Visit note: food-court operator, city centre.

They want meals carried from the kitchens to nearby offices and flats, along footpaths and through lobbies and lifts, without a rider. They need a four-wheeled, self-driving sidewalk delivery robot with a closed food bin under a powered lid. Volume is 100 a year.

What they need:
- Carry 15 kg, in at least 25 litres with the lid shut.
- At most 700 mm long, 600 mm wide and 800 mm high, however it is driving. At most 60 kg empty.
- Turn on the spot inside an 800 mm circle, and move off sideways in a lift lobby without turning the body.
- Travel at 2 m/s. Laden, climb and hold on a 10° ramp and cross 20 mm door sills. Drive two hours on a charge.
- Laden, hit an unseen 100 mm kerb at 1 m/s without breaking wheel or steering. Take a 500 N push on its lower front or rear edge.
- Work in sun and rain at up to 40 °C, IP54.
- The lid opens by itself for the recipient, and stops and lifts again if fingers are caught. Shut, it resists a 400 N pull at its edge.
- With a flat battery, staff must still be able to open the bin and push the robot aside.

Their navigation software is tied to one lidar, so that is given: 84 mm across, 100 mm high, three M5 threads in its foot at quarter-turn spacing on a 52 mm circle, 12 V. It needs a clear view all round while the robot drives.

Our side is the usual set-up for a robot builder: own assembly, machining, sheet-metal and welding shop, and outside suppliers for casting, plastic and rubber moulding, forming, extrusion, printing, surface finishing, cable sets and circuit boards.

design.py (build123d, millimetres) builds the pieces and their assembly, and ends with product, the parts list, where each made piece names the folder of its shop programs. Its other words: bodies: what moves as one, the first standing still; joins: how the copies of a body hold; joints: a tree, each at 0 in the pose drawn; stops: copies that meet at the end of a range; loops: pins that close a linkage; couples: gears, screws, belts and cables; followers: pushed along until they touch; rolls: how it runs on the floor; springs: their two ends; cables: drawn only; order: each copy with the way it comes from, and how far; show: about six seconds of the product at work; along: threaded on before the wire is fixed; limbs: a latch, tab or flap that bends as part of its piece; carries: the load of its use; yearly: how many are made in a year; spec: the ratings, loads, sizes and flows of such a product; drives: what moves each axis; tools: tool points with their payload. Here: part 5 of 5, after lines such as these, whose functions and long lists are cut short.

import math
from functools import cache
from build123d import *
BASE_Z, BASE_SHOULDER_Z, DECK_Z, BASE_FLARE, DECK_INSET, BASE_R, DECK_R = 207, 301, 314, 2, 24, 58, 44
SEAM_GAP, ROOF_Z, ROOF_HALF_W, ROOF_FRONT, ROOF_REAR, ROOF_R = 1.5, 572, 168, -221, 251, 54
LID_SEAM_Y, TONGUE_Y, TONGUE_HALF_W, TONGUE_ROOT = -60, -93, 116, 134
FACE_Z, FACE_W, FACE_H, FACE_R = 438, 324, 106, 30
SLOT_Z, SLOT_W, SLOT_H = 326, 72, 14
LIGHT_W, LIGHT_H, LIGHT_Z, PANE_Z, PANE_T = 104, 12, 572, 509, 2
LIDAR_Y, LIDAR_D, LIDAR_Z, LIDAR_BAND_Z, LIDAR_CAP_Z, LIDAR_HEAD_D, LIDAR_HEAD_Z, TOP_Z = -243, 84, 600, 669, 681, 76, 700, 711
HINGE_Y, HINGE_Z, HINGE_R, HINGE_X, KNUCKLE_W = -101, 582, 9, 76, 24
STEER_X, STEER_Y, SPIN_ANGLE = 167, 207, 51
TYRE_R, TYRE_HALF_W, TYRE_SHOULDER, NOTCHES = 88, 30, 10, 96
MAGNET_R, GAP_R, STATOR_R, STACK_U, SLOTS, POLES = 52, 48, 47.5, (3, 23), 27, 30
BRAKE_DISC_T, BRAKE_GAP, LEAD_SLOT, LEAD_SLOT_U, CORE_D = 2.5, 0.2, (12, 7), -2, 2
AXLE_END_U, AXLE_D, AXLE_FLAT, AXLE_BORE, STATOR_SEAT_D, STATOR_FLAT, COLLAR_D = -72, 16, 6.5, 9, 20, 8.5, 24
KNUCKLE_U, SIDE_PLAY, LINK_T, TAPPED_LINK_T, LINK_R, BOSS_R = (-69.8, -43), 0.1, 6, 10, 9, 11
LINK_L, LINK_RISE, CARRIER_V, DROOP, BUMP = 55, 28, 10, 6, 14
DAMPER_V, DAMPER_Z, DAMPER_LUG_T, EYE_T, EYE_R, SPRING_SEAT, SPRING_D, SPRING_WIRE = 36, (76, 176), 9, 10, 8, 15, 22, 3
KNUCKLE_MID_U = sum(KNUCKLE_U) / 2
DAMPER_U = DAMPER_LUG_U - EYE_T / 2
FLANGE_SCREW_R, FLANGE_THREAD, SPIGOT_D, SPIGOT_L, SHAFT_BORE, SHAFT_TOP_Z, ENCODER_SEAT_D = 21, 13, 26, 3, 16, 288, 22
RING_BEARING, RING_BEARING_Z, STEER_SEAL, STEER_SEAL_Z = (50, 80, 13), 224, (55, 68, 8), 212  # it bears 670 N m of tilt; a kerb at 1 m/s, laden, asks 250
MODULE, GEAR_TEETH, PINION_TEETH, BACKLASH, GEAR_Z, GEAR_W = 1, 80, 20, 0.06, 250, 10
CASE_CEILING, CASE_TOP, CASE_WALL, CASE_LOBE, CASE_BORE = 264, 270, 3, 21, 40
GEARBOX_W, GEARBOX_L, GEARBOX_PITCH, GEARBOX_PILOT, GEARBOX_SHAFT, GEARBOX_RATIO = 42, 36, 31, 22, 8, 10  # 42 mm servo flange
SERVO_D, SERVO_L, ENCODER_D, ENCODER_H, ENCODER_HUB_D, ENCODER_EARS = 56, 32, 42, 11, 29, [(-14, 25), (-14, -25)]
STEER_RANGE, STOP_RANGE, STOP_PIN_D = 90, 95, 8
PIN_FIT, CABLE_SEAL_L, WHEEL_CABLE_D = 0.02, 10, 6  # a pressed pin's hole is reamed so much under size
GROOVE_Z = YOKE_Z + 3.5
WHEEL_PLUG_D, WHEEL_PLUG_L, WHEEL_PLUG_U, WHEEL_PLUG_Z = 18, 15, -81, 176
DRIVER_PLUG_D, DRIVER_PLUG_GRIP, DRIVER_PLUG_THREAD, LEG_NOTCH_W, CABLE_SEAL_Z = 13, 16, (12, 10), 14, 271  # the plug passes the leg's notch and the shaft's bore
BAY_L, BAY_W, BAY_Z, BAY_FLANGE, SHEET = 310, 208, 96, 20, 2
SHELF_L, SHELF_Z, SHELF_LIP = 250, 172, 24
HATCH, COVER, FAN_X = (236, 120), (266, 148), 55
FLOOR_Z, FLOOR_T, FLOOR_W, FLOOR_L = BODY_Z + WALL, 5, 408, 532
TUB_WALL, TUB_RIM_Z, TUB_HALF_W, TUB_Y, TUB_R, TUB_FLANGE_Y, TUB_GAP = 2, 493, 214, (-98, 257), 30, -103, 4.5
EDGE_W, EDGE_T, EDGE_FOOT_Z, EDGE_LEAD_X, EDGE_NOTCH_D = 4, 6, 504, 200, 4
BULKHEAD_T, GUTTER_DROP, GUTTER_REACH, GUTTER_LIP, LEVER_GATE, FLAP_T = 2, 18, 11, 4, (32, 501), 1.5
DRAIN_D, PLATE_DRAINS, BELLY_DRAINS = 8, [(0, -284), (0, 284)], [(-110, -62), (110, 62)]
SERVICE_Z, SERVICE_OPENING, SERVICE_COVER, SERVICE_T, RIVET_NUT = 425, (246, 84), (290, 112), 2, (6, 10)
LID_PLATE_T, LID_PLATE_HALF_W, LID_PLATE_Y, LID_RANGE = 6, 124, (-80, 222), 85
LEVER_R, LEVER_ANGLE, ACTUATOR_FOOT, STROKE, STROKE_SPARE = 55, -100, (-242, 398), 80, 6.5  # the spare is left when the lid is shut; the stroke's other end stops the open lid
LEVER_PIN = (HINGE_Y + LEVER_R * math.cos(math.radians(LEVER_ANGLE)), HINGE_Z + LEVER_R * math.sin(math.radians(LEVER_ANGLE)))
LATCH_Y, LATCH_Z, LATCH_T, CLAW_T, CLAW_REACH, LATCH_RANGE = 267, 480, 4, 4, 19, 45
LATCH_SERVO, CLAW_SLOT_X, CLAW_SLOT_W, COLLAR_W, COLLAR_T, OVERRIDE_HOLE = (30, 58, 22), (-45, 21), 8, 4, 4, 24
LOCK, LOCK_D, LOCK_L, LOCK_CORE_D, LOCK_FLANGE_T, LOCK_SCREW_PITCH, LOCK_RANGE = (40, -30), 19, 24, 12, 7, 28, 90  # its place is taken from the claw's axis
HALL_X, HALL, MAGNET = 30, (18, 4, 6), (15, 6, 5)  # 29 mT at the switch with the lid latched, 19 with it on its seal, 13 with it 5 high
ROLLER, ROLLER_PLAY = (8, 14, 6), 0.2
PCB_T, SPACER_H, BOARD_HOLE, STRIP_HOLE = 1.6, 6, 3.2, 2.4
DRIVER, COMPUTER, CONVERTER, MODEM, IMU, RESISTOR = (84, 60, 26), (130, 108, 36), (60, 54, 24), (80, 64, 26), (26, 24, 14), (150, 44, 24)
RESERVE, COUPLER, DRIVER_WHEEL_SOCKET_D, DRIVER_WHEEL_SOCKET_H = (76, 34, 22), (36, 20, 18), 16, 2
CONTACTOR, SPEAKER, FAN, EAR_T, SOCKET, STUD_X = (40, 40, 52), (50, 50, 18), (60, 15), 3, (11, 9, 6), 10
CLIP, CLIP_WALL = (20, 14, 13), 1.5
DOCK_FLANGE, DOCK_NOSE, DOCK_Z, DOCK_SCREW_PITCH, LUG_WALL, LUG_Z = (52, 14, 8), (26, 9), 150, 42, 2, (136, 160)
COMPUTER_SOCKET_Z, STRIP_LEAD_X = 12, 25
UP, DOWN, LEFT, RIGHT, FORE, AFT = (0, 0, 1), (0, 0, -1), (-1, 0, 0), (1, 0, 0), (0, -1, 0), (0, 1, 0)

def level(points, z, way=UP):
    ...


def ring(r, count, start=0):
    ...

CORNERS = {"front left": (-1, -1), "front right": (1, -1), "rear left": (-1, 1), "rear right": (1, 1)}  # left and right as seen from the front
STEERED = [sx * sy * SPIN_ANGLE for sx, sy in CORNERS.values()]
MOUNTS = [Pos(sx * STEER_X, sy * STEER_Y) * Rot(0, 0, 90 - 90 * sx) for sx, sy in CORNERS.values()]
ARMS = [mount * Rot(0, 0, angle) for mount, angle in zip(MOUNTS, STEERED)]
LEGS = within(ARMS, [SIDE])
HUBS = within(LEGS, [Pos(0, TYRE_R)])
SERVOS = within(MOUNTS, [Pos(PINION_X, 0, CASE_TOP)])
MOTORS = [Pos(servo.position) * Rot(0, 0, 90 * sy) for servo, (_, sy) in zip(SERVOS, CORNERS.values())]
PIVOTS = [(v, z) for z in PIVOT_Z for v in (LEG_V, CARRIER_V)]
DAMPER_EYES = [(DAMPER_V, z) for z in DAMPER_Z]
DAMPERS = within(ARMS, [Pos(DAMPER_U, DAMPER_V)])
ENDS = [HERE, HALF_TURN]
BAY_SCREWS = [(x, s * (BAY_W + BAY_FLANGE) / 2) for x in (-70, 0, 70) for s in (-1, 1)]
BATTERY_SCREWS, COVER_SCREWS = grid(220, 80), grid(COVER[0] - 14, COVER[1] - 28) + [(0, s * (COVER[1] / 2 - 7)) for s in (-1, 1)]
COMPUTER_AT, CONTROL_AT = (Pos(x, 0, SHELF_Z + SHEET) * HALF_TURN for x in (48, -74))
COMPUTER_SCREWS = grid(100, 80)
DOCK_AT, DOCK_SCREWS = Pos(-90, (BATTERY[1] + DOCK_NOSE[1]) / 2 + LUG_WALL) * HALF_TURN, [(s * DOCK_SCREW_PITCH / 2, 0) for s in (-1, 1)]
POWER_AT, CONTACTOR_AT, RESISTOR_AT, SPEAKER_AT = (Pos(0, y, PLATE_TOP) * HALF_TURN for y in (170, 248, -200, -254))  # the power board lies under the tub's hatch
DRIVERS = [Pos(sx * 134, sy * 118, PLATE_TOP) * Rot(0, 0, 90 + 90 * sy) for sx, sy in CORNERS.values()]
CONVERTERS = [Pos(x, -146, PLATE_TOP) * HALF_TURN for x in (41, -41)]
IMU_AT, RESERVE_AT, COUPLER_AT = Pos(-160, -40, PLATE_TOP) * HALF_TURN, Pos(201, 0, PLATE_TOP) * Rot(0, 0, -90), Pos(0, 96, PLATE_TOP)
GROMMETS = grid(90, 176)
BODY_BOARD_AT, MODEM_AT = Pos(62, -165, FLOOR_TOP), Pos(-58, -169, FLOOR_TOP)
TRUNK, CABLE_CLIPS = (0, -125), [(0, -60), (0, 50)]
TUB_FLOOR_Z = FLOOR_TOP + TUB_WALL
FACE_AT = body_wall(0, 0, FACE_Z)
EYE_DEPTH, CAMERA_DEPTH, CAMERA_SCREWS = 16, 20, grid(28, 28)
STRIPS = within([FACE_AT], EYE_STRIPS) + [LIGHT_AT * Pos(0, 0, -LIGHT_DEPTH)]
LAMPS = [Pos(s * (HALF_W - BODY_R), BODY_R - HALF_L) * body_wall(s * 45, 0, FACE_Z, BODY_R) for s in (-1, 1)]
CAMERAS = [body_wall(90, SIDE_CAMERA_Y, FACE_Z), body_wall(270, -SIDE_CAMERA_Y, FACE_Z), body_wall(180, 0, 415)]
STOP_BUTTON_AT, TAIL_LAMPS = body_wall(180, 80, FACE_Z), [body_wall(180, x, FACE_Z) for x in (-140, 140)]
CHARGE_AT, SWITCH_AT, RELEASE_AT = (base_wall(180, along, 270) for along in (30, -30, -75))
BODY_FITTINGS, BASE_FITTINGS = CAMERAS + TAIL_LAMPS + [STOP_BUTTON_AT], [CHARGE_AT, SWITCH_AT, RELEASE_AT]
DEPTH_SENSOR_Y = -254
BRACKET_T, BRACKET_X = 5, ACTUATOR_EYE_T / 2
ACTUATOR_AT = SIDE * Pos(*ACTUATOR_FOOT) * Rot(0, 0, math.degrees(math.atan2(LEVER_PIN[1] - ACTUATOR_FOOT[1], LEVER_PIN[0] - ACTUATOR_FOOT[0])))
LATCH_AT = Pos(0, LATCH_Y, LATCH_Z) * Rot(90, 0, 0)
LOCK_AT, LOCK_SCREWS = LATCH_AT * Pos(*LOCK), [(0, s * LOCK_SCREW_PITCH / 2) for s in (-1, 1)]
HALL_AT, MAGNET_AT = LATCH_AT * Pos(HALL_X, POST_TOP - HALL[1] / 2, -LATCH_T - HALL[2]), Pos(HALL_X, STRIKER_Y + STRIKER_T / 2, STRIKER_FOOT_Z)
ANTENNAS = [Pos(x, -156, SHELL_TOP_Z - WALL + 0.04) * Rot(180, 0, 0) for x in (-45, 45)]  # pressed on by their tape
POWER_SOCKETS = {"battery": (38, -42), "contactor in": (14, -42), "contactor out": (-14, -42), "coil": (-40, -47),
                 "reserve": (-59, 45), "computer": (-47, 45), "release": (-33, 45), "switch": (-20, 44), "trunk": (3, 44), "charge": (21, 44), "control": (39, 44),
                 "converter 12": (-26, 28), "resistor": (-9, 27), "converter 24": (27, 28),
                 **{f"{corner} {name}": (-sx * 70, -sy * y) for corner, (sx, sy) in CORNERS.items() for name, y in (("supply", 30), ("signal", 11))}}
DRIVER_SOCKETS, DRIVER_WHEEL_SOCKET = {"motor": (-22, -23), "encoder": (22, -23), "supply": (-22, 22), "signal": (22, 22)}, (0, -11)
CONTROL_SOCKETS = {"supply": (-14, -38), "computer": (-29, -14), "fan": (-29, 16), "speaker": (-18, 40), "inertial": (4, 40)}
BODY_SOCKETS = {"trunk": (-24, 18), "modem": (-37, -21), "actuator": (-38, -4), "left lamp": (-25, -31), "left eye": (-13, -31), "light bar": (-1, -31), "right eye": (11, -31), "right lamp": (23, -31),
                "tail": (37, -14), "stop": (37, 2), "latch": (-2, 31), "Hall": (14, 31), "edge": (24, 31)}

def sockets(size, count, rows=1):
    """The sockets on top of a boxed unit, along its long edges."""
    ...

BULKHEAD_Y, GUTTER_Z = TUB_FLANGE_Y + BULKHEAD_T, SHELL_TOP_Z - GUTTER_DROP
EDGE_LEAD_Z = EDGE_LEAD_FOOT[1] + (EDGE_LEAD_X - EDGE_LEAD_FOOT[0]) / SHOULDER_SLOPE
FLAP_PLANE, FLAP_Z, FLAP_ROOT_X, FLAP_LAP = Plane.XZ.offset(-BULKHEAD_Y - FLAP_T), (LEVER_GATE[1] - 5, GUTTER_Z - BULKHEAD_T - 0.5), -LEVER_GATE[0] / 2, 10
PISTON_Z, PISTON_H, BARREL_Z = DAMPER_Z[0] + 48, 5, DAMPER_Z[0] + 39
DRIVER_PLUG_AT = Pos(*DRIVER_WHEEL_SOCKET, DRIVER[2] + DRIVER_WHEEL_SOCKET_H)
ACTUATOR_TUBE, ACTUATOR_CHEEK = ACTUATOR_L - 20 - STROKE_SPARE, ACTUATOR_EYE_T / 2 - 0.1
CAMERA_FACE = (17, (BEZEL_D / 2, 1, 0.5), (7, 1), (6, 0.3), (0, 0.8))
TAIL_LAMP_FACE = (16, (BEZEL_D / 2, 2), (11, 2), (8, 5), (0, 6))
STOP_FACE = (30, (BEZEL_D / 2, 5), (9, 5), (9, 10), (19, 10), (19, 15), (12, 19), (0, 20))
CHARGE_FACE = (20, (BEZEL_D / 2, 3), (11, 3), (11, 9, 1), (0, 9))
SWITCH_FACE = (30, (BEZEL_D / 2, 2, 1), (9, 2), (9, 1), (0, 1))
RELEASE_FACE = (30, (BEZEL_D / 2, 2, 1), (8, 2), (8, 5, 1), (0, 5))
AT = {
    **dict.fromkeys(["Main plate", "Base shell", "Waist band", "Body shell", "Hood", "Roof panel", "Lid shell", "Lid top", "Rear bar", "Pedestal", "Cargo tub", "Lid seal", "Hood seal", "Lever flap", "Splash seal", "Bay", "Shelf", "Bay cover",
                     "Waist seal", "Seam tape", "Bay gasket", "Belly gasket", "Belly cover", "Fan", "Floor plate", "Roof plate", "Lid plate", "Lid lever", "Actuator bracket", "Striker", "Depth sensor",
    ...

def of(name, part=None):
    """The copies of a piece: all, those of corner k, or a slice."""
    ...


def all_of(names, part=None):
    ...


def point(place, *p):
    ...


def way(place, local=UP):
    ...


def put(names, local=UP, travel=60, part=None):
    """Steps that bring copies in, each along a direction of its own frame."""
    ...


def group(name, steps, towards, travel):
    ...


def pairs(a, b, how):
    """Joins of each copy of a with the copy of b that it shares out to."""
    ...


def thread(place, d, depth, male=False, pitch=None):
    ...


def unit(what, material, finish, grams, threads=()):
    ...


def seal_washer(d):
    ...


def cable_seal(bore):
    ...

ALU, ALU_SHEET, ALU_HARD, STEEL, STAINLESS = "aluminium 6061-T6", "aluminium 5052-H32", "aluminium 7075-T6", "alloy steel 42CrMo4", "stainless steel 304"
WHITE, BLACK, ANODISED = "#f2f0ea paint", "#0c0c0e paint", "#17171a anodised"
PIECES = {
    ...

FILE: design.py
    "Battery": unit("lithium-ion battery 48 V 500 Wh 40 A, 60 A for 10 s, 13S, with protection board, thermistor, thermal fuse, 60 A fuse and docking socket", "PC-ABS V0", "blue plastic", 3400,
                    [thread(p, 5, 10) for p in level(BATTERY_SCREWS, 0, DOWN)]),
    "Battery dock": unit("blind-mate battery connector 60 V 75 A, floating 1.5 each way", "PA6-GF30 V0", "black plastic", 25, [thread(p, 4, DOCK_FLANGE[2]) for p in level(DOCK_SCREWS, SHELF_Z + SHEET, DOWN)]),
    "Reserve battery": unit("reserve battery 24 V 12 Wh 3 A, with its own charger, protection board, thermistor and fuse", "PC-ABS V0", "blue plastic", 110),
    "Computer": unit("embedded computer 12 V 25 W with heat sink and a powered Ethernet port", ALU, ANODISED, 620, [thread(p, 4, 9) for p in level(COMPUTER_SCREWS, 0, DOWN)]),
    "Servo driver": unit("two-channel servo driver 48 V, 25 A peak in the motor, 13 A at most from the supply, CAN, with brake output and release input", ALU, ANODISED, 190,
                         [thread(DRIVER_PLUG_AT, DRIVER_PLUG_THREAD[0], DRIVER_PLUG_THREAD[1] + 2, pitch=1)]),
    "Converter 12V": unit("potted DC converter 48 V to 12 V 120 W, with moulded-on lead", ALU, "aluminium", 140),
    "Converter 24V": unit("potted DC converter 48 V to 24 V 72 W, with moulded-on lead", ALU, "aluminium", 130),
    "Contactor": unit("DC contactor 60 V 100 A, coil 24 V 3 W", "PA6-GF30 V0", "black plastic", 160),
    "Braking resistor": unit("braking resistor 1.8 ohm 200 W, 1800 W for 5 s, with chopper at 57 V and thermal switch", ALU, "gold", 330),
    "Inertial unit": unit("inertial unit 5 V 0.3 W", ALU, "red paint", 20),
    "Modem": unit("cellular modem 12 V 6 W with satellite receiver and 7-port powered Ethernet switch", ALU, "dark grey paint", 160),
    "Speaker": unit("waterproof speaker 4 ohm 3 W with gasket", "ABS", "black plastic", 45),
    "Fan": unit("fan 12 V 1.5 W 60 x 60 x 15", "PBT-GF30", "black plastic", 35),
    "Antenna": unit("adhesive cellular and satellite antenna", "ABS", "black plastic", 12),
    "Ethernet coupler": unit("Ethernet coupler with two RJ45 sockets", "ABS", "black plastic", 14),
    "Trunk grommet": unit("rubber grommet 26 x 30 x 5", "rubber EPDM", "black rubber", 3),
    "Lidar grommet": unit("rubber grommet 16 x 20 x 5", "rubber EPDM", "black rubber", 2),
    "Cable clip": unit("self-adhesive cable clip, side entry", "PA6", "black plastic", 1.3),
    "Grommet": unit("rubber grommet 16 x 20 x 6", "rubber EPDM", "black rubber", 2),
    "Board spacer": unit("nylon spacer M3 x 6", "PA6", "white plastic", 0.2),
    "Floor washer": {"bought": "ISO7089 M4"},
    "Claw washer": unit("ISO 7093 washer M3, stainless", STAINLESS, "stainless steel", 0.4),
    "Pinion washer": unit("large washer 3.2 x 12 x 1, stainless", STAINLESS, "stainless steel", 0.8),
    "Lid washer": {"bought": "ISO7089 M4"},
    "Foot washer": {"bought": "ISO7089 M5"},
    "Stop washer": {"bought": "ISO7089 M5"},
    "Fuse stop washer": {"bought": "ISO7089 M5"},
    "Striker washer": {"bought": "ISO7089 M6"},
    "Shelf seal washer": seal_washer(4),
    "Belly seal washer": seal_washer(5),
    "Fuse seal washer": seal_washer(5),
    "Tub washer": unit("bonded sealing washer 5.3 x 16, stainless with EPDM face", STAINLESS, "stainless steel", 1.2),
    "Drain valve": unit("push-in duckbill drain valve for a hole of 8", "silicone", "black rubber", 0.4),
    "Override plug": unit("blanking grommet for a hole of 24, as the lock's weather cap", "rubber EPDM", "light grey rubber", 1.8),
    "Axle cable seal": cable_seal(AXLE_BORE),
    "Shaft cable seal": cable_seal(SHAFT_BORE),
    "Seam tape": unit("self-adhesive EPDM foam tape, 2 thick", "foam", "black foam", 1),
    "Safety edge": unit("self-adhesive anti-pinch safety edge 4 x 6, formed to the seam, switching at 20 N, with 8k2 end resistor and lead", "rubber EPDM", "light grey rubber", 14),
    "Hinge spacer": unit("stainless spacer M4 x 7 x 6", STAINLESS, "stainless steel", 1.1),
    "Grip spacer": unit("stainless spacer M5 x 10 x 5", STAINLESS, "stainless steel", 2.2),
    "Striker sleeve": unit("stainless inner ring 6 x 8 x 6.2", STAINLESS, "stainless steel", 1),
    "Striker roller": unit("oiled sintered bronze bush 8 x 14 x 6", "sintered bronze", "bronze", 4.5),
    "Striker nut": {"bought": "ISO7040 M6"},
    "Rivet nut": unit("flush aluminium rivet nut M4", ALU_SHEET, "aluminium", 0.5, [thread(Pos(0, 0, RIVET_NUT[1]), 4, 6)]),
    "Belly nut": {"bought": "CLINCH M5"},
    "Shelf nut": {"bought": "CLINCH M4"},
    "Fan nut": {"bought": "CLINCH M4"},
    "Board nut": {"bought": "CLINCH M3"},
    "Yoke dowel": {"bought": "ISO2338 5x16"},
    "Stop pin": {"bought": "ISO2338 8x16"},
    "Hinge pin": unit("ISO 2341 A headed pin 6 x 45, stainless, blackened", STAINLESS, "blackened steel", 11),
    "Cap screw": {"bought": "ISO4762 M4x12", "finish": "stainless steel"},
    "Brake screw": {"bought": "ISO10642 M3x6"},
    "Clamp screw": {"bought": "ISO4762 M5x18"},
    "Yoke screw": {"bought": "ISO4762 M6x25"},
    "Flange screw": {"bought": "ISO4762 M6x20"},
    "Housing screw": {"bought": "ISO7380 M6x30"},
    "Case screw": {"bought": "ISO4762 M5x55"},
    "Encoder screw": {"bought": "ISO4762 M3x8"},
    "Encoder set screw": {"bought": "ISO4026 M3x4"},
    "Wheel socket screw": {"bought": "ISO7380 M3x8", "finish": "stainless steel"},
    "Gearbox screw": {"bought": "ISO7380 M3x12"},
    "Pinion screw": {"bought": "ISO7380 M3x8"},
    "Bumper screw": {"bought": "ISO4762 M6x12", "finish": "stainless steel"},
    "Bumper post screw": {"bought": "ISO4762 M5x16"},
    "Chin screw": {"bought": "TAPPING 3.5x13"},
    "Skirt screw": {"bought": "ISO7380 M5x8", "finish": "stainless steel"},
    "Post foot screw": {"bought": "ISO4762 M4x16"},
    "Deck screw": {"bought": "ISO7380 M4x16"},
    "Pillar foot screw": {"bought": "ISO4762 M6x20"},
    "Pillar top screw": {"bought": "ISO10642 M6x20"},
    "Bay screw": {"bought": "ISO7380 M5x10", "finish": "stainless steel"},
    "Shelf screw": {"bought": "ISO7380 M4x8", "finish": "stainless steel"},
    "Belly screw": {"bought": "ISO7380 M5x10", "finish": "stainless steel"},
    "Service screw": {"bought": "ISO7380 M4x10", "finish": "stainless steel"},
    "Tub screw": {"bought": "ISO7380 M5x8", "finish": "stainless steel"},
    "Fuse screw": {"bought": "ISO7380 M5x12", "finish": "stainless steel"},
    "Battery screw": {"bought": "ISO7380 M5x10", "finish": "stainless steel"},
    "Computer screw": {"bought": "ISO7380 M4x8"},
    "Dock screw": {"bought": "ISO7380 M4x8"},
    "Cover screw": {"bought": "ISO7380 M4x8"},
    "Fan screw": {"bought": "ISO4762 M4x20"},
    "Unit screw": {"bought": "ISO4762 M4x8"},
    "Modem screw": {"bought": "ISO4762 M4x8"},
    "Board screw": {"bought": "ISO4762 M3x12"},
    "Depth sensor screw": {"bought": "ISO7380 M3x10"},
    "Lamp screw": {"bought": "ISO7380 M3x8"},
    "Camera screw": {"bought": "TAPPING 2.2x6.5"},
    "Strip screw": {"bought": "TAPPING 2.2x6.5"},
    "Floor screw": {"bought": "ISO7380 M4x8"},
    "Lidar screw": {"bought": "ISO4762 M5x45"},
    "Lidar cap screw": {"bought": "ISO7380 M3x8", "finish": "stainless steel"},
    "Pedestal screw": {"bought": "TAPPING 3.5x19"},
    "Hinge block screw": {"bought": "ISO10642 M4x16", "finish": "blackened steel"},
    "Hinge set screw": {"bought": "ISO4026 M3x6", "finish": "stainless steel"},
    "Hinge arm screw": {"bought": "ISO4762 M4x12"},
    "Lever screw": {"bought": "ISO7380 M4x10"},
    "Striker screw": {"bought": "ISO7380 M4x12"},
    "Grip screw": {"bought": "ISO7380 M5x16", "finish": "stainless steel"},
    "Striker bolt": {"bought": "ISO7380 M6x25", "finish": "stainless steel"},
    "Bar screw": {"bought": "TAPPING 3.5x16"},
    "Actuator foot screw": {"bought": "ISO7380 M5x10"},
    "Claw screw": {"bought": "ISO7380 M3x8"},
    "Latch screw": {"bought": "ISO10642 M3x10"},
}

BODIES, JOINTS, LOOPS, COUPLES, STOPS, SPRINGS, DRIVES, WHEELS, CORNER_ORDER = {"base": ["Main plate-1"]}, [], [], [], [], [], [], [], []
SWING = [math.degrees(math.asin(z / LINK_L)) for z in (-DROOP, BUMP)]

for k, corner in enumerate(CORNERS):
    arm, lower, upper, carrier, wheel, damper, rod, pinion, rotor = (f"{corner} {n}" for n in ("arm", "lower link", "upper link", "carrier", "wheel", "damper", "damper rod", "pinion", "rotor"))
    leg, axle, one = LEGS[k], way(LEGS[k]), lambda name: of(name, k)[0]
    BODIES |= {
        arm: all_of(["Steering yoke", "Steering leg", "Steering shaft", "Steering gear", "Yoke screw", "Yoke dowel", "Flange screw", "Gear key", "Stop pin", "Locknut", "Encoder hub", "Encoder set screw",
                     "Steering inner race", "Leg bush", "Shaft cable seal", "Wheel socket", "Wheel socket screw", "Wheel plug"], k) + of("Damper screw", k)[1:],
        lower: [one("Plain link"), one("Tapped link")] + of("Pivot screw", k)[:2] + of("Pivot sleeve", k)[:2],
        upper: of("Plain link", k)[1:] + of("Tapped link", k)[1:] + of("Pivot screw", k)[2:] + of("Pivot sleeve", k)[2:],
        carrier: all_of(["Hub carrier", "Carrier bush", "Axle clamp", "Clamp screw", "Axle", "Hub stator", "Brake body", "Wheel encoder", "Hub inner race", "Hub shim", "Axle cable seal"], k) + [one("Damper screw")],
        wheel: all_of(["Tyre", "Wheel rim", "Wheel cap", "Cap screw", "Magnet ring", "Brake disc", "Brake screw", "Hub outer race", "Hub seal", "Encoder ring"], k),
        damper: [one("Damper body"), one("Damper spring")],
        rod: [one("Damper rod")],
        pinion: all_of(["Steering pinion", "Gearbox output", "Pinion washer", "Pinion screw"], k),
        rotor: [one("Steering rotor")],
    }
    hinge = lambda name, on, moves, p, axis, **more: {"name": f"{corner} {name}", "type": "hinge", "on": on, "moves": moves, "at": p, "axis": axis, **more}
    JOINTS += [
        hinge("steering", "base", arm, point(ARMS[k], 0, 0, RING_BEARING_Z + RING_BEARING[2] / 2), UP, range=[-STEER_RANGE - STEERED[k], STEER_RANGE - STEERED[k]]),
        hinge("suspension", arm, lower, point(leg, *PIVOTS[0], KNUCKLE_MID_U), axle, range=SWING),
        hinge("upper pivot", arm, upper, point(leg, *PIVOTS[2], KNUCKLE_MID_U), axle),
        hinge("carrier pivot", lower, carrier, point(leg, *PIVOTS[1], KNUCKLE_MID_U), axle),
        hinge("wheel", carrier, wheel, point(HUBS[k], 0, 0, 0), axle),
        hinge("damper eye", arm, damper, point(leg, *DAMPER_EYES[1], DAMPER_U), axle),
        {"name": f"{corner} damper stroke", "type": "slide", "on": damper, "moves": rod, "at": point(DAMPERS[k], 0, 0, PISTON_Z), "axis": UP, "range": [-DROOP - 0.1, BUMP + 0.1]},
        hinge("pinion", "base", pinion, point(SERVOS[k], 0, 0, 0), UP),
        hinge("rotor", "base", rotor, point(SERVOS[k], 0, 0, GEARBOX_L), UP),
    ]
    LOOPS += [{"between": [upper, carrier], "at": point(leg, *PIVOTS[3], KNUCKLE_MID_U), "axis": axle}, {"between": [rod, carrier], "at": point(leg, *DAMPER_EYES[0], DAMPER_U), "axis": axle}]
    COUPLES += [{"follows": f"{corner} pinion", "drive": f"{corner} steering", "ratio": -GEAR_TEETH / PINION_TEETH, "between": [one("Steering pinion"), one("Steering gear")]},
                {"follows": f"{corner} rotor", "drive": f"{corner} pinion", "ratio": GEARBOX_RATIO, "between": [one("Steering rotor"), one("Gearbox output")], "unit": True}]
    STOPS += [{"joint": f"{corner} suspension", "at": end, "between": [one("Damper rod"), one("Damper body")]} for end in SWING]
    SPRINGS += [{"copy": one("Damper spring"), "from": [damper, point(DAMPERS[k], 0, 0, DAMPER_Z[1] - SPRING_SEAT)], "to": [rod, point(DAMPERS[k], 0, 0, DAMPER_Z[0] + SPRING_SEAT)]}]
    DRIVES += [{"joint": f"{corner} steering", "by": [one("Steering motor"), one("Steering rotor")], "rated": 8, "peak": 20, "speed": 180},
               {"joint": f"{corner} wheel", "by": [one("Hub stator"), one("Magnet ring")], "rated": 5.5, "peak": 15, "speed": 1980, "brake": True}]
    WHEELS += [[f"{corner} wheel", one("Tyre")]]
    inner, outer = slice(2 * k, 2 * k + 1), slice(2 * k + 1, 2 * k + 2)
    races = ["Hub inner race", "Hub outer race"]
    CORNER_ORDER += [
        {"group": f"{corner} stator", "steps": [*put("Axle", part=k), *put("Brake body", DOWN, 90, k), *put("Hub stator", part=k), *put("Wheel encoder", part=k), *put("Axle cable seal", DOWN, 20, k),
                                                *put("Hub shim", DOWN, 70, inner), *put("Hub shim", part=outer)]},
        {"group": f"{corner} cap", "steps": [*put("Wheel cap", part=k), *put(races, DOWN, part=outer), *put("Encoder ring", DOWN, part=k)]},
        {"group": f"{corner} knuckle", "steps": [*put("Hub carrier", part=k), *put("Carrier bush", part=k)]},
        {"group": f"{corner} hub wheel", "steps": [
            *put("Wheel rim", part=k), *put("Tyre", travel=70, part=k), *put(races, part=inner), *put("Brake disc", part=k), *put("Brake screw", part=k), *put("Magnet ring", part=k),
            {"put": [f"@{corner} stator"], "from": axle, "travel": 110}, {"put": [f"@{corner} cap"], "from": axle, "travel": 40}, *put("Cap screw", part=k), *put("Hub seal", DOWN, part=k),
            {"put": [f"@{corner} knuckle"], "from": way(leg, DOWN), "travel": 40}, *put("Axle clamp", travel=70, part=k), *put("Clamp screw", travel=90, part=k)]},
        *group(f"{corner} module", [
            *put("Steering leg", part=k), *put("Leg bush", part=k), *put("Yoke dowel", part=k), *put("Steering yoke", part=k), *put("Yoke screw", part=k), *put("Steering shaft", part=k), *put("Flange screw", part=k),
            *put("Wheel socket", DOWN, part=k), *put("Wheel socket screw", part=k), *put("Shaft cable seal", travel=30, part=k),
            {"put": [f"@{corner} hub wheel"], "from": axle, "travel": 150}, *put("Pivot sleeve", DOWN, part=k), *put("Tapped link", LEFT, 120, k), *put("Plain link", DOWN, 20, k), *put("Pivot screw", part=k),
            *group(f"{corner} strut", put(["Damper body", "Damper rod", "Damper spring"], part=k), way(leg, DOWN), 40), *put("Damper screw", part=k), *put("Wheel plug", DOWN, 20, k)], DOWN, 200),
        *put("Gear key", travel=8, part=k),
        *group(f"{corner} gear", put("Steering gear", part=k) + put("Stop pin", part=k), UP, 60),
        *put("Locknut", part=k),
        *group(f"{corner} steering drive", [*put("Gear case", part=k), *put(["Steering gearbox", "Gearbox output", "Steering motor", "Steering rotor"], part=k), *put("Gearbox screw", part=k),
                                            *put("Steering pinion", DOWN, part=k), *put("Pinion washer", part=k), *put("Pinion screw", part=k)], UP, 80),
        *put("Case screw", part=k), *put(["Steering encoder", "Encoder hub"], part=k), *put("Encoder screw", part=k), *put("Encoder set screw", travel=10, part=k),
    ]

ACTUATOR_WAY = way(ACTUATOR_AT, RIGHT)
BODIES |= {
    "lid": all_of(["Lid shell", "Lid top", "Rear bar", "Bar screw", "Lid plate", "Lid lever", "Striker", "Striker sleeve", "Striker bolt", "Striker washer", "Striker nut", "Lid magnet",
                   "Lid washer", "Lever screw", "Striker screw", "Lid grip", "Grip spacer", "Grip screw", "Hinge arm", "Hinge arm screw", "Hinge bush"]),
    "roller": ["Striker roller-1"],
    "actuator": ["Lid actuator-1"],
    "actuator rod": ["Actuator rod-1", "Clevis pin-2", "Clevis clip-2"],
    "claw": ["Latch claw-1", "Servo output-1", "Claw screw-1", "Claw washer-1"],
    "lock": ["Lock cam-1", "Lock core-1", "Claw screw-2", "Claw washer-2"],
}
JOINTS += [
    {"name": "latch", "type": "hinge", "on": "base", "moves": "claw", "at": [0, LATCH_Y, LATCH_Z], "axis": FORE, "range": [0, LATCH_RANGE]},
    {"name": "key", "type": "hinge", "on": "base", "moves": "lock", "at": point(LOCK_AT, 0, 0, 0), "axis": AFT, "range": [0, LOCK_RANGE], "after": {"latch": LATCH_RANGE},  # its cam drives the claw before it
     "holds_by": ["Lock core-1", "Key lock-1"]},
    {"name": "lid", "type": "hinge", "on": "base", "moves": "lid", "at": [0, HINGE_Y, HINGE_Z], "axis": RIGHT, "range": [0, LID_RANGE], "after": {"latch": LATCH_RANGE}},
    {"name": "roller", "type": "hinge", "on": "lid", "moves": "roller", "at": point(AT["Striker roller"][0], 0, 0, ROLLER[2] / 2), "axis": FORE},
    {"name": "actuator foot", "type": "hinge", "on": "base", "moves": "actuator", "at": [0, *ACTUATOR_FOOT], "axis": RIGHT},
    {"name": "actuator stroke", "type": "slide", "on": "actuator", "moves": "actuator rod", "at": point(ACTUATOR_AT, ACTUATOR_TUBE, 0, 0), "axis": ACTUATOR_WAY, "range": [-STROKE_SPARE, STROKE - STROKE_SPARE]},
]
STOPS += [{"joint": "key", "at": end, "between": ["Lock core-1", "Key lock-1"]} for end in (0, LOCK_RANGE)]
LOOPS += [{"between": ["actuator rod", "lid"], "at": [0, *LEVER_PIN], "axis": RIGHT}]
DRIVES += [{"joint": "lid", "by": ["Lid actuator-1", "Actuator rod-1"], "rated": 6, "peak": 6.4, "speed": 20, "brake": True},  # 200 N on the shortest arm; no brake but a self-locking screw
           {"joint": "latch", "by": ["Latch servo-1", "Servo output-1"], "rated": 2, "peak": 4, "speed": 90}]

# Machine screws get medium thread locker, which also seals them, or next to plastics a nylon patch. Wheel caps and bearing housings lie on liquid gasket;
# the panel fittings bring their own gaskets. The joins leave these out
BULKHEADS = ["Right bulkhead", "Left bulkhead"]
JOINS = [
    *pairs("Tyre", "Wheel rim", "overmould"), *pairs("Magnet ring", "Wheel rim", "glue"), *pairs("Hub seal", "Wheel rim", "press"), *pairs("Encoder ring", "Wheel cap", "glue"),
    *pairs("Hub stator", "Axle", "glue"), *pairs("Brake body", "Axle", "glue"), *pairs("Wheel encoder", "Hub stator", "glue"),
    *[[race, of(("Wheel rim", "Wheel cap")[k % 2])[k // 2], "press"] for k, race in enumerate(of("Hub outer race"))],
    *pairs("Leg bush", "Steering leg", "press"), *pairs("Carrier bush", "Hub carrier", "press"), *pairs("Yoke dowel", "Steering leg", "press"), *pairs("Stop pin", "Steering gear", "press"),
    *pairs("Steering seal", "Bearing housing", "press"),
    *pairs("Axle cable seal", "Axle", "press"), *pairs("Shaft cable seal", "Steering shaft", "press"),
    *pairs("Shelf nut", "Shelf", "press"), *pairs("Belly nut", "Bay", "press"), *pairs("Fan nut", "Bay cover", "press"), *pairs("Board nut", "Shelf", "press"),
    *pairs("Rivet nut", "Cargo tub", "crimp"),  # drawn without the bulge that setting raises behind the wall
    *pairs("Bay end", "Bay", "weld"),  # a closed TIG seam
    *pairs("Bay gasket", "Main plate", "glue"), *pairs("Belly gasket", "Belly cover", "glue"), *pairs("Waist seal", "Waist band", "glue"), *pairs("Lidar collar", "Pedestal", "glue"),
    *pairs("Safety edge", "Hood", "glue"), *pairs("Seam tape", "Safety edge", "glue"), *pairs("Fuse gasket", "Fuse cover", "glue"), *pairs("Cable clip", "Floor plate", "glue"),
    # beads of sealant, as round the hinge arms; the screws carry the load
    *pairs("Waist band", "Base shell", "glue"), *pairs("Pedestal", "Hood", "glue"), *pairs("Corner lamp", "Body shell", "glue"), *pairs("Lid grip", "Lid shell", "glue"),
    *pairs("Frame post", "Floor plate", "weld"), *pairs("Frame post", "Roof plate", "weld"), *pairs("Latch post", "Floor plate", "weld"),  # TIG fillets
    *pairs("Side panel", "Body shell", "glue"), *pairs("Face carrier", "Body shell", "glue"), *[[c, "Face carrier-1", "glue"] for c in all_of(["Face panel", "Eye diffuser", "Camera window"])],
    *pairs("Light bar", "Pedestal", "glue"), *pairs("Pedestal pane", "Pedestal", "glue"), *pairs("Waist window", "Waist band", "glue"), *pairs("Roof panel", "Hood", "glue"), *pairs("Antenna", "Hood", "glue"),
    *pairs("Seal ledge", "Body shell", "glue"), *[["Hood seal-1", c, "glue"] for c in all_of(["Seal ledge", "Face carrier"])],
    *pairs("Lid shell", "Lid top", "glue"), *pairs("Lid plate", "Lid top", "glue"), *pairs("Splash seal", "Main plate", "glue"), *pairs("Skirt bracket", "Side skirt", "glue"),
    *[[c, "Cargo tub-1", "glue"] for c in all_of(["Lid seal", "Latch collar", *BULKHEADS])], *pairs("Lever flap", "Left bulkhead", "glue"),
    *[[c, host, "press"] for c, host in zip(of("Drain valve"), ["Main plate-1"] * len(PLATE_DRAINS) + ["Belly cover-1"] * len(BELLY_DRAINS))], *pairs("Override plug", "Body shell", "press"),
    *pairs("Hinge bush", "Hinge arm", "press"), *pairs("Lid magnet", "Striker", "glue"),
    *pairs("Latch bush", "Latch post", "press"), *pairs("Lid switch", "Latch post", "glue"), *pairs("Clevis clip", "Clevis pin", "snap"),
]

CONTROL, BODY, POWER = slice(0, 4), slice(4, 8), slice(8, None)
SKIRT_WAY = tuple(Vector(DECK_INSET, 0, BASE_SHOULDER_Z - DECK_Z).normalized())  # along the base's shoulder
ORDER = [
    *put("Main plate"), *put("Bearing housing"), *put(["Steering inner race", "Steering outer race"]), *put("Bearing retainer"), *put("Housing screw"), *put("Steering seal", DOWN),
    *put("Bumper post", FORE), *put("Bumper post screw"), *put("Shell post"), *put("Post foot screw"),
    *put("Grommet"), *put("Drain valve", part=slice(len(PLATE_DRAINS))),
    {"group": "shelf", "steps": [*put("Shelf"), *put("Shelf nut", travel=10), *put("Board nut"), *put("Computer"), *put("Computer screw"), *put("Battery dock"), *put("Dock screw"),
                                 *put("Board spacer", part=CONTROL), *put("Control board"), *put("Board screw", part=CONTROL)]},
    *put("Bay gasket", DOWN, 80),
    *group("bay", [*put("Bay"), *put("Bay end"), *put("Belly nut", travel=10), {"put": ["@shelf"], "from": UP, "travel": 60}, *put("Shelf seal washer"), *put("Shelf screw"), *put("Stop washer", part=slice(len(BAY_SCREWS)))], DOWN, 230),
    *put("Bay screw"), *CORNER_ORDER, *group("cover", put("Bay cover") + put("Fan nut"), UP, 120), *put("Cover screw"), *put("Fan"), *put("Fan screw"),
    *put(["Servo driver", "Converter 12V", "Converter 24V", "Contactor", "Braking resistor", "Inertial unit", "Speaker", "Reserve battery", "Ethernet coupler"], travel=120), *put("Unit screw"), *put("Driver plug", travel=30),
    *put("Board spacer", part=POWER), *put("Power board"), *put("Board screw", part=POWER), *put("Splash seal", travel=120),
    *group("base covers", [*put("Base shell"), *put("Waist band"), *put("Waist seal"), *put("Waist window"), *put("Depth sensor"), *put("Depth sensor screw"),
                           *put(["Charge port", "Main switch", "Release switch"]), *put("Panel nut", part=slice(len(BODY_FITTINGS), None))], UP, 220),
    *put("Deck screw"),
    *[step for k in (0, 1) for step in group(f"skirt {k + 1}", [*put("Side skirt", part=slice(k, k + 1)), *put("Skirt bracket", LEFT, part=slice(k, k + 1))], way(ENDS[k], SKIRT_WAY), 90)],
    *put("Skirt screw"),
    *[step for k in (0, 1) for step in group(f"chin {k + 1}", [*put("Chin", part=slice(k, k + 1)), *put("Bumper bracket", FORE, part=slice(2 * k, 2 * k + 2)), *put("Chin screw", part=slice(4 * k, 4 * k + 4))], way(ENDS[k], FORE), 60)],
    *put("Bumper screw"),
    {"group": "face", "steps": [*put("Face carrier"), *put("LED strip", part=slice(0, 2)), *put("Strip screw", part=slice(0, 4)), *put("Front camera", DOWN), *put("Camera screw")]},
    {"group": "body covers", "steps": [*put("Body shell"), {"put": ["@face"], "from": way(FACE_AT, DOWN), "travel": 40}, *put("Face panel"), *put(["Eye diffuser", "Camera window"]), *put("Side panel", DOWN),
                                       *put("Corner lamp"), *put("Lamp screw"), *put(["Body camera", "Tail lamp", "Stop button"]), *put("Panel nut", part=slice(len(BODY_FITTINGS))),
                                       {"put": of("Seal ledge"), "from": UP, "travel": 30}, *put("Hood seal")]},
    {"group": "pedestal", "steps": [*put("Pedestal"), *put("LED strip", part=slice(2, 3)), *put("Strip screw", part=slice(4, 6)), *put(["Light bar", "Pedestal pane"]), *put("Lidar collar")]},
    {"group": "hood", "steps": [*put("Hood"), *put("Roof panel"), *put("Safety edge", AFT), *put("Seam tape", AFT), *put("Antenna")]},
    {"group": "roller", "steps": [*put("Striker bolt"), *put("Striker washer", DOWN, 30, slice(0, 1)), *put("Striker sleeve", DOWN, 30), *put("Striker roller", DOWN, 30), *put("Striker washer", DOWN, 30, slice(1, 2))]},
    {"group": "striker", "steps": [*put("Striker"), {"put": ["@roller"], "from": FORE, "travel": 20}, *put("Striker washer", travel=20, part=slice(2, 3)), *put("Striker nut", travel=20), *put("Lid magnet", DOWN, 20)]},
    {"group": "tub", "steps": [*put("Cargo tub"), *put("Rivet nut", DOWN, 20), *put("Service cover"), *put("Service screw"), *put("Latch collar"), *put("Lid seal")]},
    {"group": "lid", "steps": [*put("Lid top"), *put("Lid shell", DOWN), *put("Lid plate", DOWN), *put("Rear bar"), *put("Bar screw"), *put("Hinge arm", FORE), *put("Hinge bush", travel=26), *put("Hinge arm screw"),
                               *put("Hinge block", LEFT), *put("Hinge pin"), *put("Hinge set screw", travel=15),
                               *put("Lid lever", DOWN), {"put": ["@striker"], "from": DOWN, "travel": 80}, *put("Lid washer"), *put(["Lever screw", "Striker screw"]),
                               *put("Grip spacer"), *put("Lid grip", AFT), *put("Grip screw")]},
    {"group": "cargo body", "steps": [
        *put("Floor plate"), *put("Frame post"), *put("Latch post", AFT), *put("Roof plate"), *put(["Trunk grommet", "Lidar grommet"]), *put("Cable clip"), *put("Pillar", DOWN), *put("Pillar top screw"),
        *put("Latch bush"), *put(["Latch servo", "Servo output"], DOWN), *put(["Key lock", "Lock core"], DOWN), *put("Latch screw"),
        *put(["Latch claw", "Lock cam"]), *put("Claw washer"), *put("Claw screw"), *put("Lid switch", DOWN),
        *put("Board spacer", part=BODY), *put("Body board", travel=30), *put("Board screw", part=BODY), *put("Modem", travel=30), *put("Modem screw"), *put("Actuator bracket"), *put("Foot washer"), *put("Actuator foot screw"),
        *put(["Lid actuator", "Actuator rod"], DOWN, 40), *put("Clevis pin", travel=25, part=slice(0, 1)), *put("Clevis clip", LEFT, 15, slice(0, 1)),
        {"put": ["@tub"], "from": UP, "travel": 240}, *put("Tub washer", travel=160), *put("Tub screw", travel=160),
        # with the body on the base and the lid open, this cover is lifted once more to plug in trunk and Ethernet
        *put("Fuse stop washer", travel=160), *group("fuse cover", put("Fuse cover") + put("Fuse gasket", DOWN), UP, 160), *put("Fuse seal washer", travel=160), *put("Fuse screw", travel=160),
        *put("Right bulkhead", travel=90), *put("Left bulkhead", travel=90), *put("Lever flap", AFT, 30), {"put": ["@hood"], "from": UP, "travel": 120},
        *put("Hinge spacer"), {"put": ["@lid"], "path": [[0, 64, 0], [0, 0, 120]]}, *put("Hinge block screw"),
        {"put": ["Clevis pin-2"], "path": [[23, 0, 0], [0, -200, 0]]}, {"put": ["Clevis clip-2"], "from": FORE, "travel": 200},  # through the hood's opening for the lidar
        *put("Lidar riser"), {"put": ["@pedestal"], "from": UP, "travel": 120}, *put("Pedestal screw", travel=250),
        *put(["Lidar", "Lidar head"]), *put("Lidar screw", travel=270), *put("Lidar cap"), *put("Lidar cap screw"),
        {"put": ["@body covers"], "from": DOWN, "travel": 290}, *put("Floor washer"), *put("Floor screw"), *put("Override plug")]},
    {"put": ["@cargo body"], "from": UP, "travel": 160}, *put("Pillar foot screw"),
    *group("battery", [*put("Belly cover"), *put("Belly gasket"), *put("Drain valve", part=slice(len(PLATE_DRAINS), None)), *put("Stop washer", part=slice(len(BAY_SCREWS), None)), *put("Battery"), *put("Belly seal washer", part=slice(len(BATTERY_SCREWS))), *put("Battery screw")], DOWN, 85),
    *put("Belly seal washer", part=slice(len(BATTERY_SCREWS), None)), *put("Belly screw"),
]

# Supply rails
#   48 V, 40 A and 60 A for 10 s: battery with its own 60 A fuse, through its dock. The main switch (5 A fuse) feeds both converters, 4 A.
#   The charge port comes in through blocking diodes and a 5 A fuse, so its pins are dead without the 3 A charger.
#   48 V drive bus: behind the contactor, precharged through R1. Each driver has a 15 A fuse and an XT30 and draws 13 A at most, 56 A in all with the converters:
#   24 V, 3 A: converter; four brakes (2 A) and the contactor's coil, through the stop loop.
#   12 V, 10 A: converter; blade fuses on the power board for computer with depth camera (4 A), control board (2 A) and trunk (5 A).
#     Resettable fuses lie before each of the six lamp sockets (0.16 A), modem (2.6 A), lid (2.6 A), latch (1.1 A), Hall switch (0.1 A) and fan (0.35 A).
#   24 V reserve, 3 A: while the key is held turned it lifts the four brakes, for 15 minutes, with the battery flat, the switch off or the stop pressed.
#   5 V and 3.3 V, 1 A: regulators on the control and body boards; each driver feeds its own encoders.
# Loads and inputs
#   hub motor (25 A peak), brake, wheel encoder: channel 1 and brake output of the corner's driver, by the hub's lead, the plug on the leg and the cable through the steering shaft
#   steering motor (6 A peak) with its encoder: channel 2, by the motor cable; absolute encoder: the driver's serial input, by the encoder cable
#   drivers: drive bus by the supply cable; 24 V, stop loop, brake release and CAN by the signal cable; both from the power board
#   stop button: one channel cuts the contactor's coil and the brakes' 24 V, by the body board and the trunk; the other cuts the 12 V of lid actuator and latch servo
#   contactor's coil: also in series with the break contacts of charge port and release switch; the control board's watchdog switches its return
#   lid actuator with its potentiometer, latch servo, Hall switch, lamps, LED strips: body board. It lifts with 2 A and lowers with 0.7 A.
#   safety edge: body board; pressed, it blocks the lowering without the controller, which then lifts the lid. With its lead cut the lid isn't lowered.
#   fan, speaker, inertial unit: control board.   lidar, cameras: the modem's powered Ethernet ports.   depth camera: the computer's
def lead(d, *corners, on=("base",)):
    """A cable through corners that are rounded to a little over three diameters; on: the body at each corner, the last for all that follow."""
    corners, r = [Vector(c) for c in corners], 3.25 * d
    bodies = [on[min(k, len(on) - 1)] for k in range(len(corners))]
    ways = [(b - a).normalized() for a, b in zip(corners, corners[1:])]
    stations = [(bodies[0], corners[0], ways[0])]
    for body, p, a, b in zip(bodies[1:], corners[1:], ways, ways[1:]):
        half = math.radians(a.get_angle(b) / 2)
        stations += [(body, p - a * r * math.tan(half), a), (body, p + (b - a).normalized() * r * (1 / math.cos(half) - 1), (a + b).normalized()), (body, p + b * r * math.tan(half), b)]
    stations += [(bodies[-1], corners[-1], ways[-1])]
    return {"d": d, "finish": "black rubber", "through": [[body, [round(v, 2) for v in p], [round(v, 4) + 0 for v in w]] for body, p, w in stations]}


def spot(place, *p):
    return (place * Pos(*p)).position


def plumb(p, z):
    """The point over or under another."""
    return p.X, p.Y, z


def dropped(plug, z):
    return plumb(plug, z), plug


def arch(d, a, z, b, *between):
    """A cable that rises from one socket, crosses at a height and comes down on another."""
    return lead(d, a, plumb(a, z), *[(*p, z) for p in between], plumb(b, z), b)


def unit_sockets(place, size, count=1, rows=1):
    return [spot(place, *p, size[2] + SOCKET[2]) for p in sockets(size, count, rows)]


POWER_PLUG, CONTROL_PLUG, BODY_PLUG = ({name: spot(AT[board][0], *p, PCB_T) for name, p in places.items()}
                                       for board, places in (("Power board", POWER_SOCKETS), ("Control board", CONTROL_SOCKETS), ("Body board", BODY_SOCKETS)))
# The hub's lead bows sideways along the leg, clear of the bumper posts. In the axle its jacket ends; three phases, the brake's pair and the encoder's wires go on singly.
# They stand still with the stator, and silicone potting keeps them off the edges of the axle's slot; the potting is left out
JACKET_U, CORE_STEP, WINDINGS = -30, CORE_D + 0.2, ring(33.5, SLOTS)
HUB_LEAD = [(JACKET_U, 0, TYRE_R), (-101, 0, TYRE_R), (-78, 50, 74), (-76, 50, 126), (WHEEL_PLUG_U, 0, 150), (WHEEL_PLUG_U, 0, WHEEL_PLUG_Z)]
HUB_CORES = [[(i * CORE_STEP, j * CORE_STEP, JACKET_U), (i * CORE_STEP, j * CORE_STEP, i * CORE_STEP), (out, j * CORE_STEP, i * CORE_STEP), end] for i, j, out, end in (
    (0.5, 1, -14, (*WINDINGS[11], 1)), (0.5, 0, -14, (*WINDINGS[13], 1)), (-0.5, 0.5, -14, (*WINDINGS[12], 0.5)), (-0.5, -0.5, -24, (-28, -3, -STACK_U[0] - 1)), (0.5, -1, -22, (-22, -2, STACK_U[1])))]
# Over the steering shaft the wheel cable lies in a loose coil: 470 free from seal to driver, so that 90 degrees twist it 190 degrees a metre.
COIL_X, COIL_Y, COIL_TOP, COIL_FALL = (STEER_X, STEER_X + 45), (90, 168), 301, 2.5
COIL = [(COIL_X[i], COIL_Y[j]) for i, j in ((0, 0), (1, 0), (1, 1), (0, 1), (0, 0), (1, 0))]
CABLES = []
for k, (corner, (sx, sy)) in enumerate(CORNERS.items()):
    plugs = {name: spot(DRIVERS[k], *p, DRIVER[2] + SOCKET[2]) for name, p in DRIVER_SOCKETS.items()} | {"wheel": spot(AT["Driver plug"][k], 0, 0, DRIVER_PLUG_GRIP)}
    coil = [(sx * x, sy * y, COIL_TOP - n * COIL_FALL) for n, (x, y) in enumerate([*COIL, (COIL_X[1], abs(plugs["wheel"].Y))])]
    motor_plug, encoder_plug = spot(MOTORS[k], -SERVO_D / 2 - 6, 0, GEARBOX_L + SERVO_L - 10), spot(MOUNTS[k], ENCODER_D / 2 + 4, 0, CASE_TOP + 6) + Vector(0, -sy * 5, 0)
    CABLES += [
        *[lead(CORE_D, *[spot(HUBS[k], *p) for p in core], on=[f"{corner} carrier"]) for core in HUB_CORES],
        lead(WHEEL_CABLE_D, *[spot(ARMS[k], *p) for p in HUB_LEAD], on=[f"{corner} carrier"] * 3 + [f"{corner} arm"]),
        lead(WHEEL_CABLE_D, *[spot(ARMS[k], *p) for p in ((KNUCKLE_U[0], 0, GROOVE_Z), (0, 0, GROOVE_Z), (0, 0, COIL_TOP))], *coil, *dropped(plugs["wheel"], coil[-1][2]), on=[f"{corner} arm"] * 2 + ["base"]),
        lead(5, motor_plug, motor_plug + Vector(0, -sy * 10, 0), *dropped(plugs["motor"], motor_plug.Z)),
        lead(3, encoder_plug, encoder_plug + Vector(0, -sy * 18, 0), *dropped(plugs["encoder"], encoder_plug.Z - 2)),
        arch(6, POWER_PLUG[f"{corner} supply"], 280 if sy > 0 else 290, plugs["supply"]),
        arch(4.5, POWER_PLUG[f"{corner} signal"], 270 if sy > 0 else 300, plugs["signal"], *[(sx * 98, 118)] * (sy > 0)),
    ]

# the base; no lead lies over a fuse
COMPUTER_PLUGS = {name: spot(COMPUTER_AT, x, -COMPUTER[1] / 2 - 4, COMPUTER_SOCKET_Z) for name, x in (("depth", -30), ("supply", -10), ("Ethernet", 10), ("control", 30))}
MODEM_PLUGS, COUPLER_PLUGS = unit_sockets(MODEM_AT, MODEM, 5, 2), unit_sockets(COUPLER_AT, COUPLER, 2)
(LEFT_X, FRONT_Y), (RIGHT_X, REAR_Y) = GROMMETS[0], GROMMETS[3]
WAIST_RUN_Z = FLOOR_Z - CLIP[2] + CLIP_WALL + 3


def from_computer(name, dx, dy, z):
    """Out of a socket of the computer, and up through the grommet behind it to a height."""
    plug, x, y = COMPUTER_PLUGS[name], RIGHT_X + dx, REAR_Y + dy
    return plug, (x, y, plug.Z), (x, y, z)


def to_rear_wall(name, place, depth, *between):
    plug, end = POWER_PLUG[name], spot(place, 0, 0, -depth)
    return lead(4, plug, plumb(plug, end.Z), *[(*p, end.Z) for p in between], (end.X, end.Y - 20, end.Z), end)


CABLES += [
    *[lead(5.5, plug := spot(DOCK_AT, 6 * s, 0, SHELF_Z + SHEET + DOCK_FLANGE[2]), plumb(plug, 200), (LEFT_X - 2.5, REAR_Y + 3.4 * s, 200), (LEFT_X - 2.5, REAR_Y + 3.4 * s, 309 - 4 * s),
           *dropped(POWER_PLUG["battery"] - Vector(3.6 * s, 0, 0), 309 - 4 * s)) for s in (-1, 1)],
    *[arch(5.5, POWER_PLUG[name], 302, spot(CONTACTOR_AT, s * STUD_X, 0, CONTACTOR[2] + 8)) for s, name in ((-1, "contactor out"), (1, "contactor in"))],
    arch(3, POWER_PLUG["coil"], 292, spot(CONTACTOR_AT, 0, -13, CONTACTOR[2] + 5), (24, 261)),
    *[arch(5, POWER_PLUG[name], 284, unit_sockets(place, CONVERTER)[0], (POWER_PLUG[name].X, -60)) for name, place in zip(("converter 12", "converter 24"), CONVERTERS)],
    arch(7, POWER_PLUG["resistor"], 296, unit_sockets(RESISTOR_AT, RESISTOR)[0], (POWER_PLUG["resistor"].X, 60)),
    arch(3.5, POWER_PLUG["reserve"], 264, unit_sockets(RESERVE_AT, RESERVE)[0]),
    to_rear_wall("switch", SWITCH_AT, SWITCH_FACE[0], (20, 190)),
    to_rear_wall("charge", CHARGE_AT, CHARGE_FACE[0], (-19, 150), (-29, 176)),
    to_rear_wall("release", RELEASE_AT, RELEASE_FACE[0], (33, 204)),
    lead(4, *from_computer("supply", 3.5, -2, 262), *dropped(POWER_PLUG["computer"], 262)),
    lead(4, *from_computer("Ethernet", -3.5, -2, 268), *dropped(COUPLER_PLUGS[1], 268)),
    lead(4, COMPUTER_PLUGS["depth"], COMPUTER_PLUGS["depth"] + Vector(0, 18, 0), *from_computer("depth", -2.5, 4, 318)[1:], (RIGHT_X, -120, 318), (3, -200, SLOT_Z), (3, DEPTH_SENSOR_Y + 7, SLOT_Z)),
    lead(4, CONTROL_PLUG["supply"], plumb(CONTROL_PLUG["supply"], 200), (LEFT_X + 4.5, REAR_Y, 200), (LEFT_X + 4.5, REAR_Y, 260), *dropped(POWER_PLUG["control"], 260)),
    lead(3, CONTROL_PLUG["computer"], plumb(CONTROL_PLUG["computer"], 200), (-26, 40, 200), (-26, 82, (plug := COMPUTER_PLUGS["control"]).Z), (plug.X, 82, plug.Z), plug),
    *[lead(3, CONTROL_PLUG[name], plumb(CONTROL_PLUG[name], z), (LEFT_X + dx, FRONT_Y + dy, z), (LEFT_X + dx, FRONT_Y + dy, high), *rest) for name, z, dx, dy, high, rest in (
        ("fan", 200, 4, 2, 246, [(0, 0, 246), (10, 0, 234), (FAN_X - FAN[0] / 2, 0, 234)]),
        ("speaker", 200, 0, -4, 262, [(-14, -104, 262), (-14, SPEAKER_AT.position.Y + 24, 262), plumb(SPEAKER_AT.position, 262), spot(SPEAKER_AT, 0, 0, SPEAKER[2])]),
        ("inertial", 205, -4, 2, 256, dropped(unit_sockets(IMU_AT, IMU)[0], 256)))],
    # Two leads cross the waist. They belong to the body and hang in its clips; their plugs go in through the tub's hatch once it stands on the base, and come out before it is lifted.
    *[lead(d, low, plumb(low, WAIST_RUN_Z), (x, CABLE_CLIPS[1][1] + 14, WAIST_RUN_Z), (x, TRUNK[1], WAIST_RUN_Z), (x, TRUNK[1], z), *dropped(high, z))
      for d, low, x, z, high in ((6, POWER_PLUG["trunk"], 2.5, 396, BODY_PLUG["trunk"]), (4, COUPLER_PLUGS[0], -4, 412, MODEM_PLUGS[8]))],
]

# the cargo body
SIDE_X, BACK_Y = 218, 279
LEFT_CAMERA, RIGHT_CAMERA, FRONT_CAMERA = spot(CAMERAS[1], 0, 0, -CAMERA_FACE[0]), spot(CAMERAS[0], 0, 0, -CAMERA_FACE[0]), spot(FACE_AT, 0, -10, -CAMERA_DEPTH - 6)
REAR_CAMERA, STOP_PLUG = spot(CAMERAS[2], 0, -9, 3 - CAMERA_FACE[0]), spot(STOP_BUTTON_AT, 0, -9, 10 - STOP_FACE[0])
TAIL_PLUGS = [spot(lamp, 0, -9, 2.5 - TAIL_LAMP_FACE[0]) for lamp in TAIL_LAMPS]
STRIP_PLUGS = [spot(strip, STRIP_LEAD_X, 0, 0) for strip in STRIPS]
LATCH_PLUG, HALL_PLUG, ACTUATOR_PLUG = spot(LATCH_AT, LATCH_SERVO[0] / 2, -42, -LATCH_T - 12), spot(HALL_AT, HALL[0] / 2, 0, HALL[2] / 2), spot(ACTUATOR_AT, 29, 0, 16)
EDGE_PLUG = Vector(EDGE_LEAD_X, LID_SEAM_Y - SEAM_GAP / 2 - EDGE_W, EDGE_LEAD_Z)


def round_the_tub(start, z, y, plug):
    """Down from the back of the body, forward between tub and wall as far as y, and in to a socket."""
    side = math.copysign(1, plug.X)
    return start, plumb(start, z), (side * (SIDE_X - 45), BACK_Y, z), (side * SIDE_X, BACK_Y - 45, z), (side * SIDE_X, y, z), *dropped(plug, z)

CABLES += [
    lead(4, LEFT_CAMERA, (MODEM_PLUGS[0].X, LEFT_CAMERA.Y - 2, FACE_Z), *dropped(MODEM_PLUGS[0], FACE_Z)),
    lead(4, RIGHT_CAMERA, (185, RIGHT_CAMERA.Y, FACE_Z), (150, -228, 484), (MODEM_PLUGS[1].X, -228, 484), *dropped(MODEM_PLUGS[1], 484)),
    lead(4, FRONT_CAMERA, (0, -258, FRONT_CAMERA.Z), (MODEM_PLUGS[2].X, -258, FRONT_CAMERA.Z), *dropped(MODEM_PLUGS[2], FRONT_CAMERA.Z)),
    lead(5, (0, LIDAR_Y, LIDAR_Z - 8), (0, LIDAR_Y, 505), *dropped(MODEM_PLUGS[3], 505)),
    arch(3, BODY_PLUG["modem"], 394, MODEM_PLUGS[4], (12, -160), (-12, -160)),
    lead(4, *round_the_tub(REAR_CAMERA, 381, -168, MODEM_PLUGS[5])[:5], (-150, -168, 381), (-108, -168, 404), *dropped(MODEM_PLUGS[5], 404)),
    *[lead(2, spot(antenna, -20, 0, 4), plumb(spot(antenna, -20, 0, 4), z), *dropped(plug, z - 30)) for antenna, plug, z in zip(ANTENNAS, MODEM_PLUGS[6:8], (540, 548))],
    lead(4, ACTUATOR_PLUG, ACTUATOR_PLUG + Vector(26, 0, 0), *dropped(BODY_PLUG["actuator"], 412), on=("actuator", "actuator", "base")),
    *[lead(3, plug, (plug.X, y, plug.Z), *dropped(BODY_PLUG[name], z)) for plug, name, y, z in zip(STRIP_PLUGS[:2], ("left eye", "right eye"), (-262, -262), (466, 440))],
    lead(3, STRIP_PLUGS[2], (STRIP_LEAD_X, -268.5, LIGHT_Z), (STRIP_LEAD_X, -268.5, 500), *dropped(BODY_PLUG["light bar"], 500)),
    lead(3, LAMPS[0].position, spot(LAMPS[0], 0, 0, -40), (-140, -274, 376), (45, -274, 376), (45, -222, 384), *dropped(BODY_PLUG["left lamp"], 384)),
    lead(3, LAMPS[1].position, spot(LAMPS[1], 0, 0, -40), (BODY_PLUG["right lamp"].X + 15, -235, 390), *dropped(BODY_PLUG["right lamp"], 390)),
    arch(3, TAIL_PLUGS[1], 375, TAIL_PLUGS[0] + Vector(-2, 0, 0)),
    lead(3, *round_the_tub(TAIL_PLUGS[0] + Vector(2, 0, 0), 406, -175, BODY_PLUG["tail"])),
    lead(4, *round_the_tub(STOP_PLUG, 386, -163, BODY_PLUG["stop"])),
    lead(3, LATCH_PLUG, *round_the_tub(LATCH_PLUG + Vector(11, 0, 0), 399, -112, BODY_PLUG["latch"])),
    lead(2, HALL_PLUG, *round_the_tub(HALL_PLUG + Vector(18, 0, 0), 393, -112, BODY_PLUG["Hall"])),
    lead(2, EDGE_PLUG, (EDGE_LEAD_X, -118, EDGE_LEAD_Z), (150, -122, 480), *dropped(BODY_PLUG["edge"], 470)),
]

STRAIGHT = {f"{corner} steering": -angle for corner, angle in zip(CORNERS, STEERED)}
PARKED = {f"{corner} steering": -angle - math.copysign(90 - SPIN_ANGLE, angle) for corner, angle in zip(CORNERS, STEERED)}  # crossed for a handover; at 5% charge the wheels are set straight instead
product = {
    "name": "Delivery robot",
    "yearly": 100,
    "pieces": PIECES,
    "bodies": BODIES,
    "joins": JOINS,
    "joints": JOINTS,
    "loops": LOOPS,
    "couples": COUPLES,
    "stops": STOPS,
    "springs": SPRINGS,
    "limbs": [{"name": "flap", "of": "Lever flap-1", "box": [[FLAP_ROOT_X, BULKHEAD_Y - 1, FLAP_Z[0] - 1], [BRACKET_X, BULKHEAD_Y + FLAP_T + 1, FLAP_Z[1] + 1]],
               "at": [FLAP_ROOT_X, BULKHEAD_Y + FLAP_T / 2, sum(FLAP_Z) / 2], "axis": UP, "range": [0, 90]}],
    "followers": [{"joint": "flap", "between": ["flap", *BODIES["actuator rod"]], "toward": -1}],
    "drives": DRIVES,
    "tools": [{"on": "Cargo tub-1", "at": [0, sum(TUB_Y) / 2, TUB_FLOOR_Z], "payload_kg": 15}],
    "carries": [{"on": ["Cargo tub-1"], "newtons": 150}],
    "cables": CABLES,
    "order": ORDER,
    "rolls": {"along": FORE, "wheels": WHEELS},
    "show": [{"move": STRAIGHT, "light": True, "seconds": 0.8}, {"move": {"roll": 700}, "seconds": 1.6}, {"move": PARKED, "seconds": 0.8}, {"move": {"latch": LATCH_RANGE}, "seconds": 0.3},
             {"move": {"lid": LID_RANGE}, "seconds": 1.4}, {"move": {"lid": 0}, "seconds": 1.2}, {"move": {"latch": 0}, "seconds": 0.3}],
    "spec": {"grams": 45000, "volts": 48, "ip": 54},
}
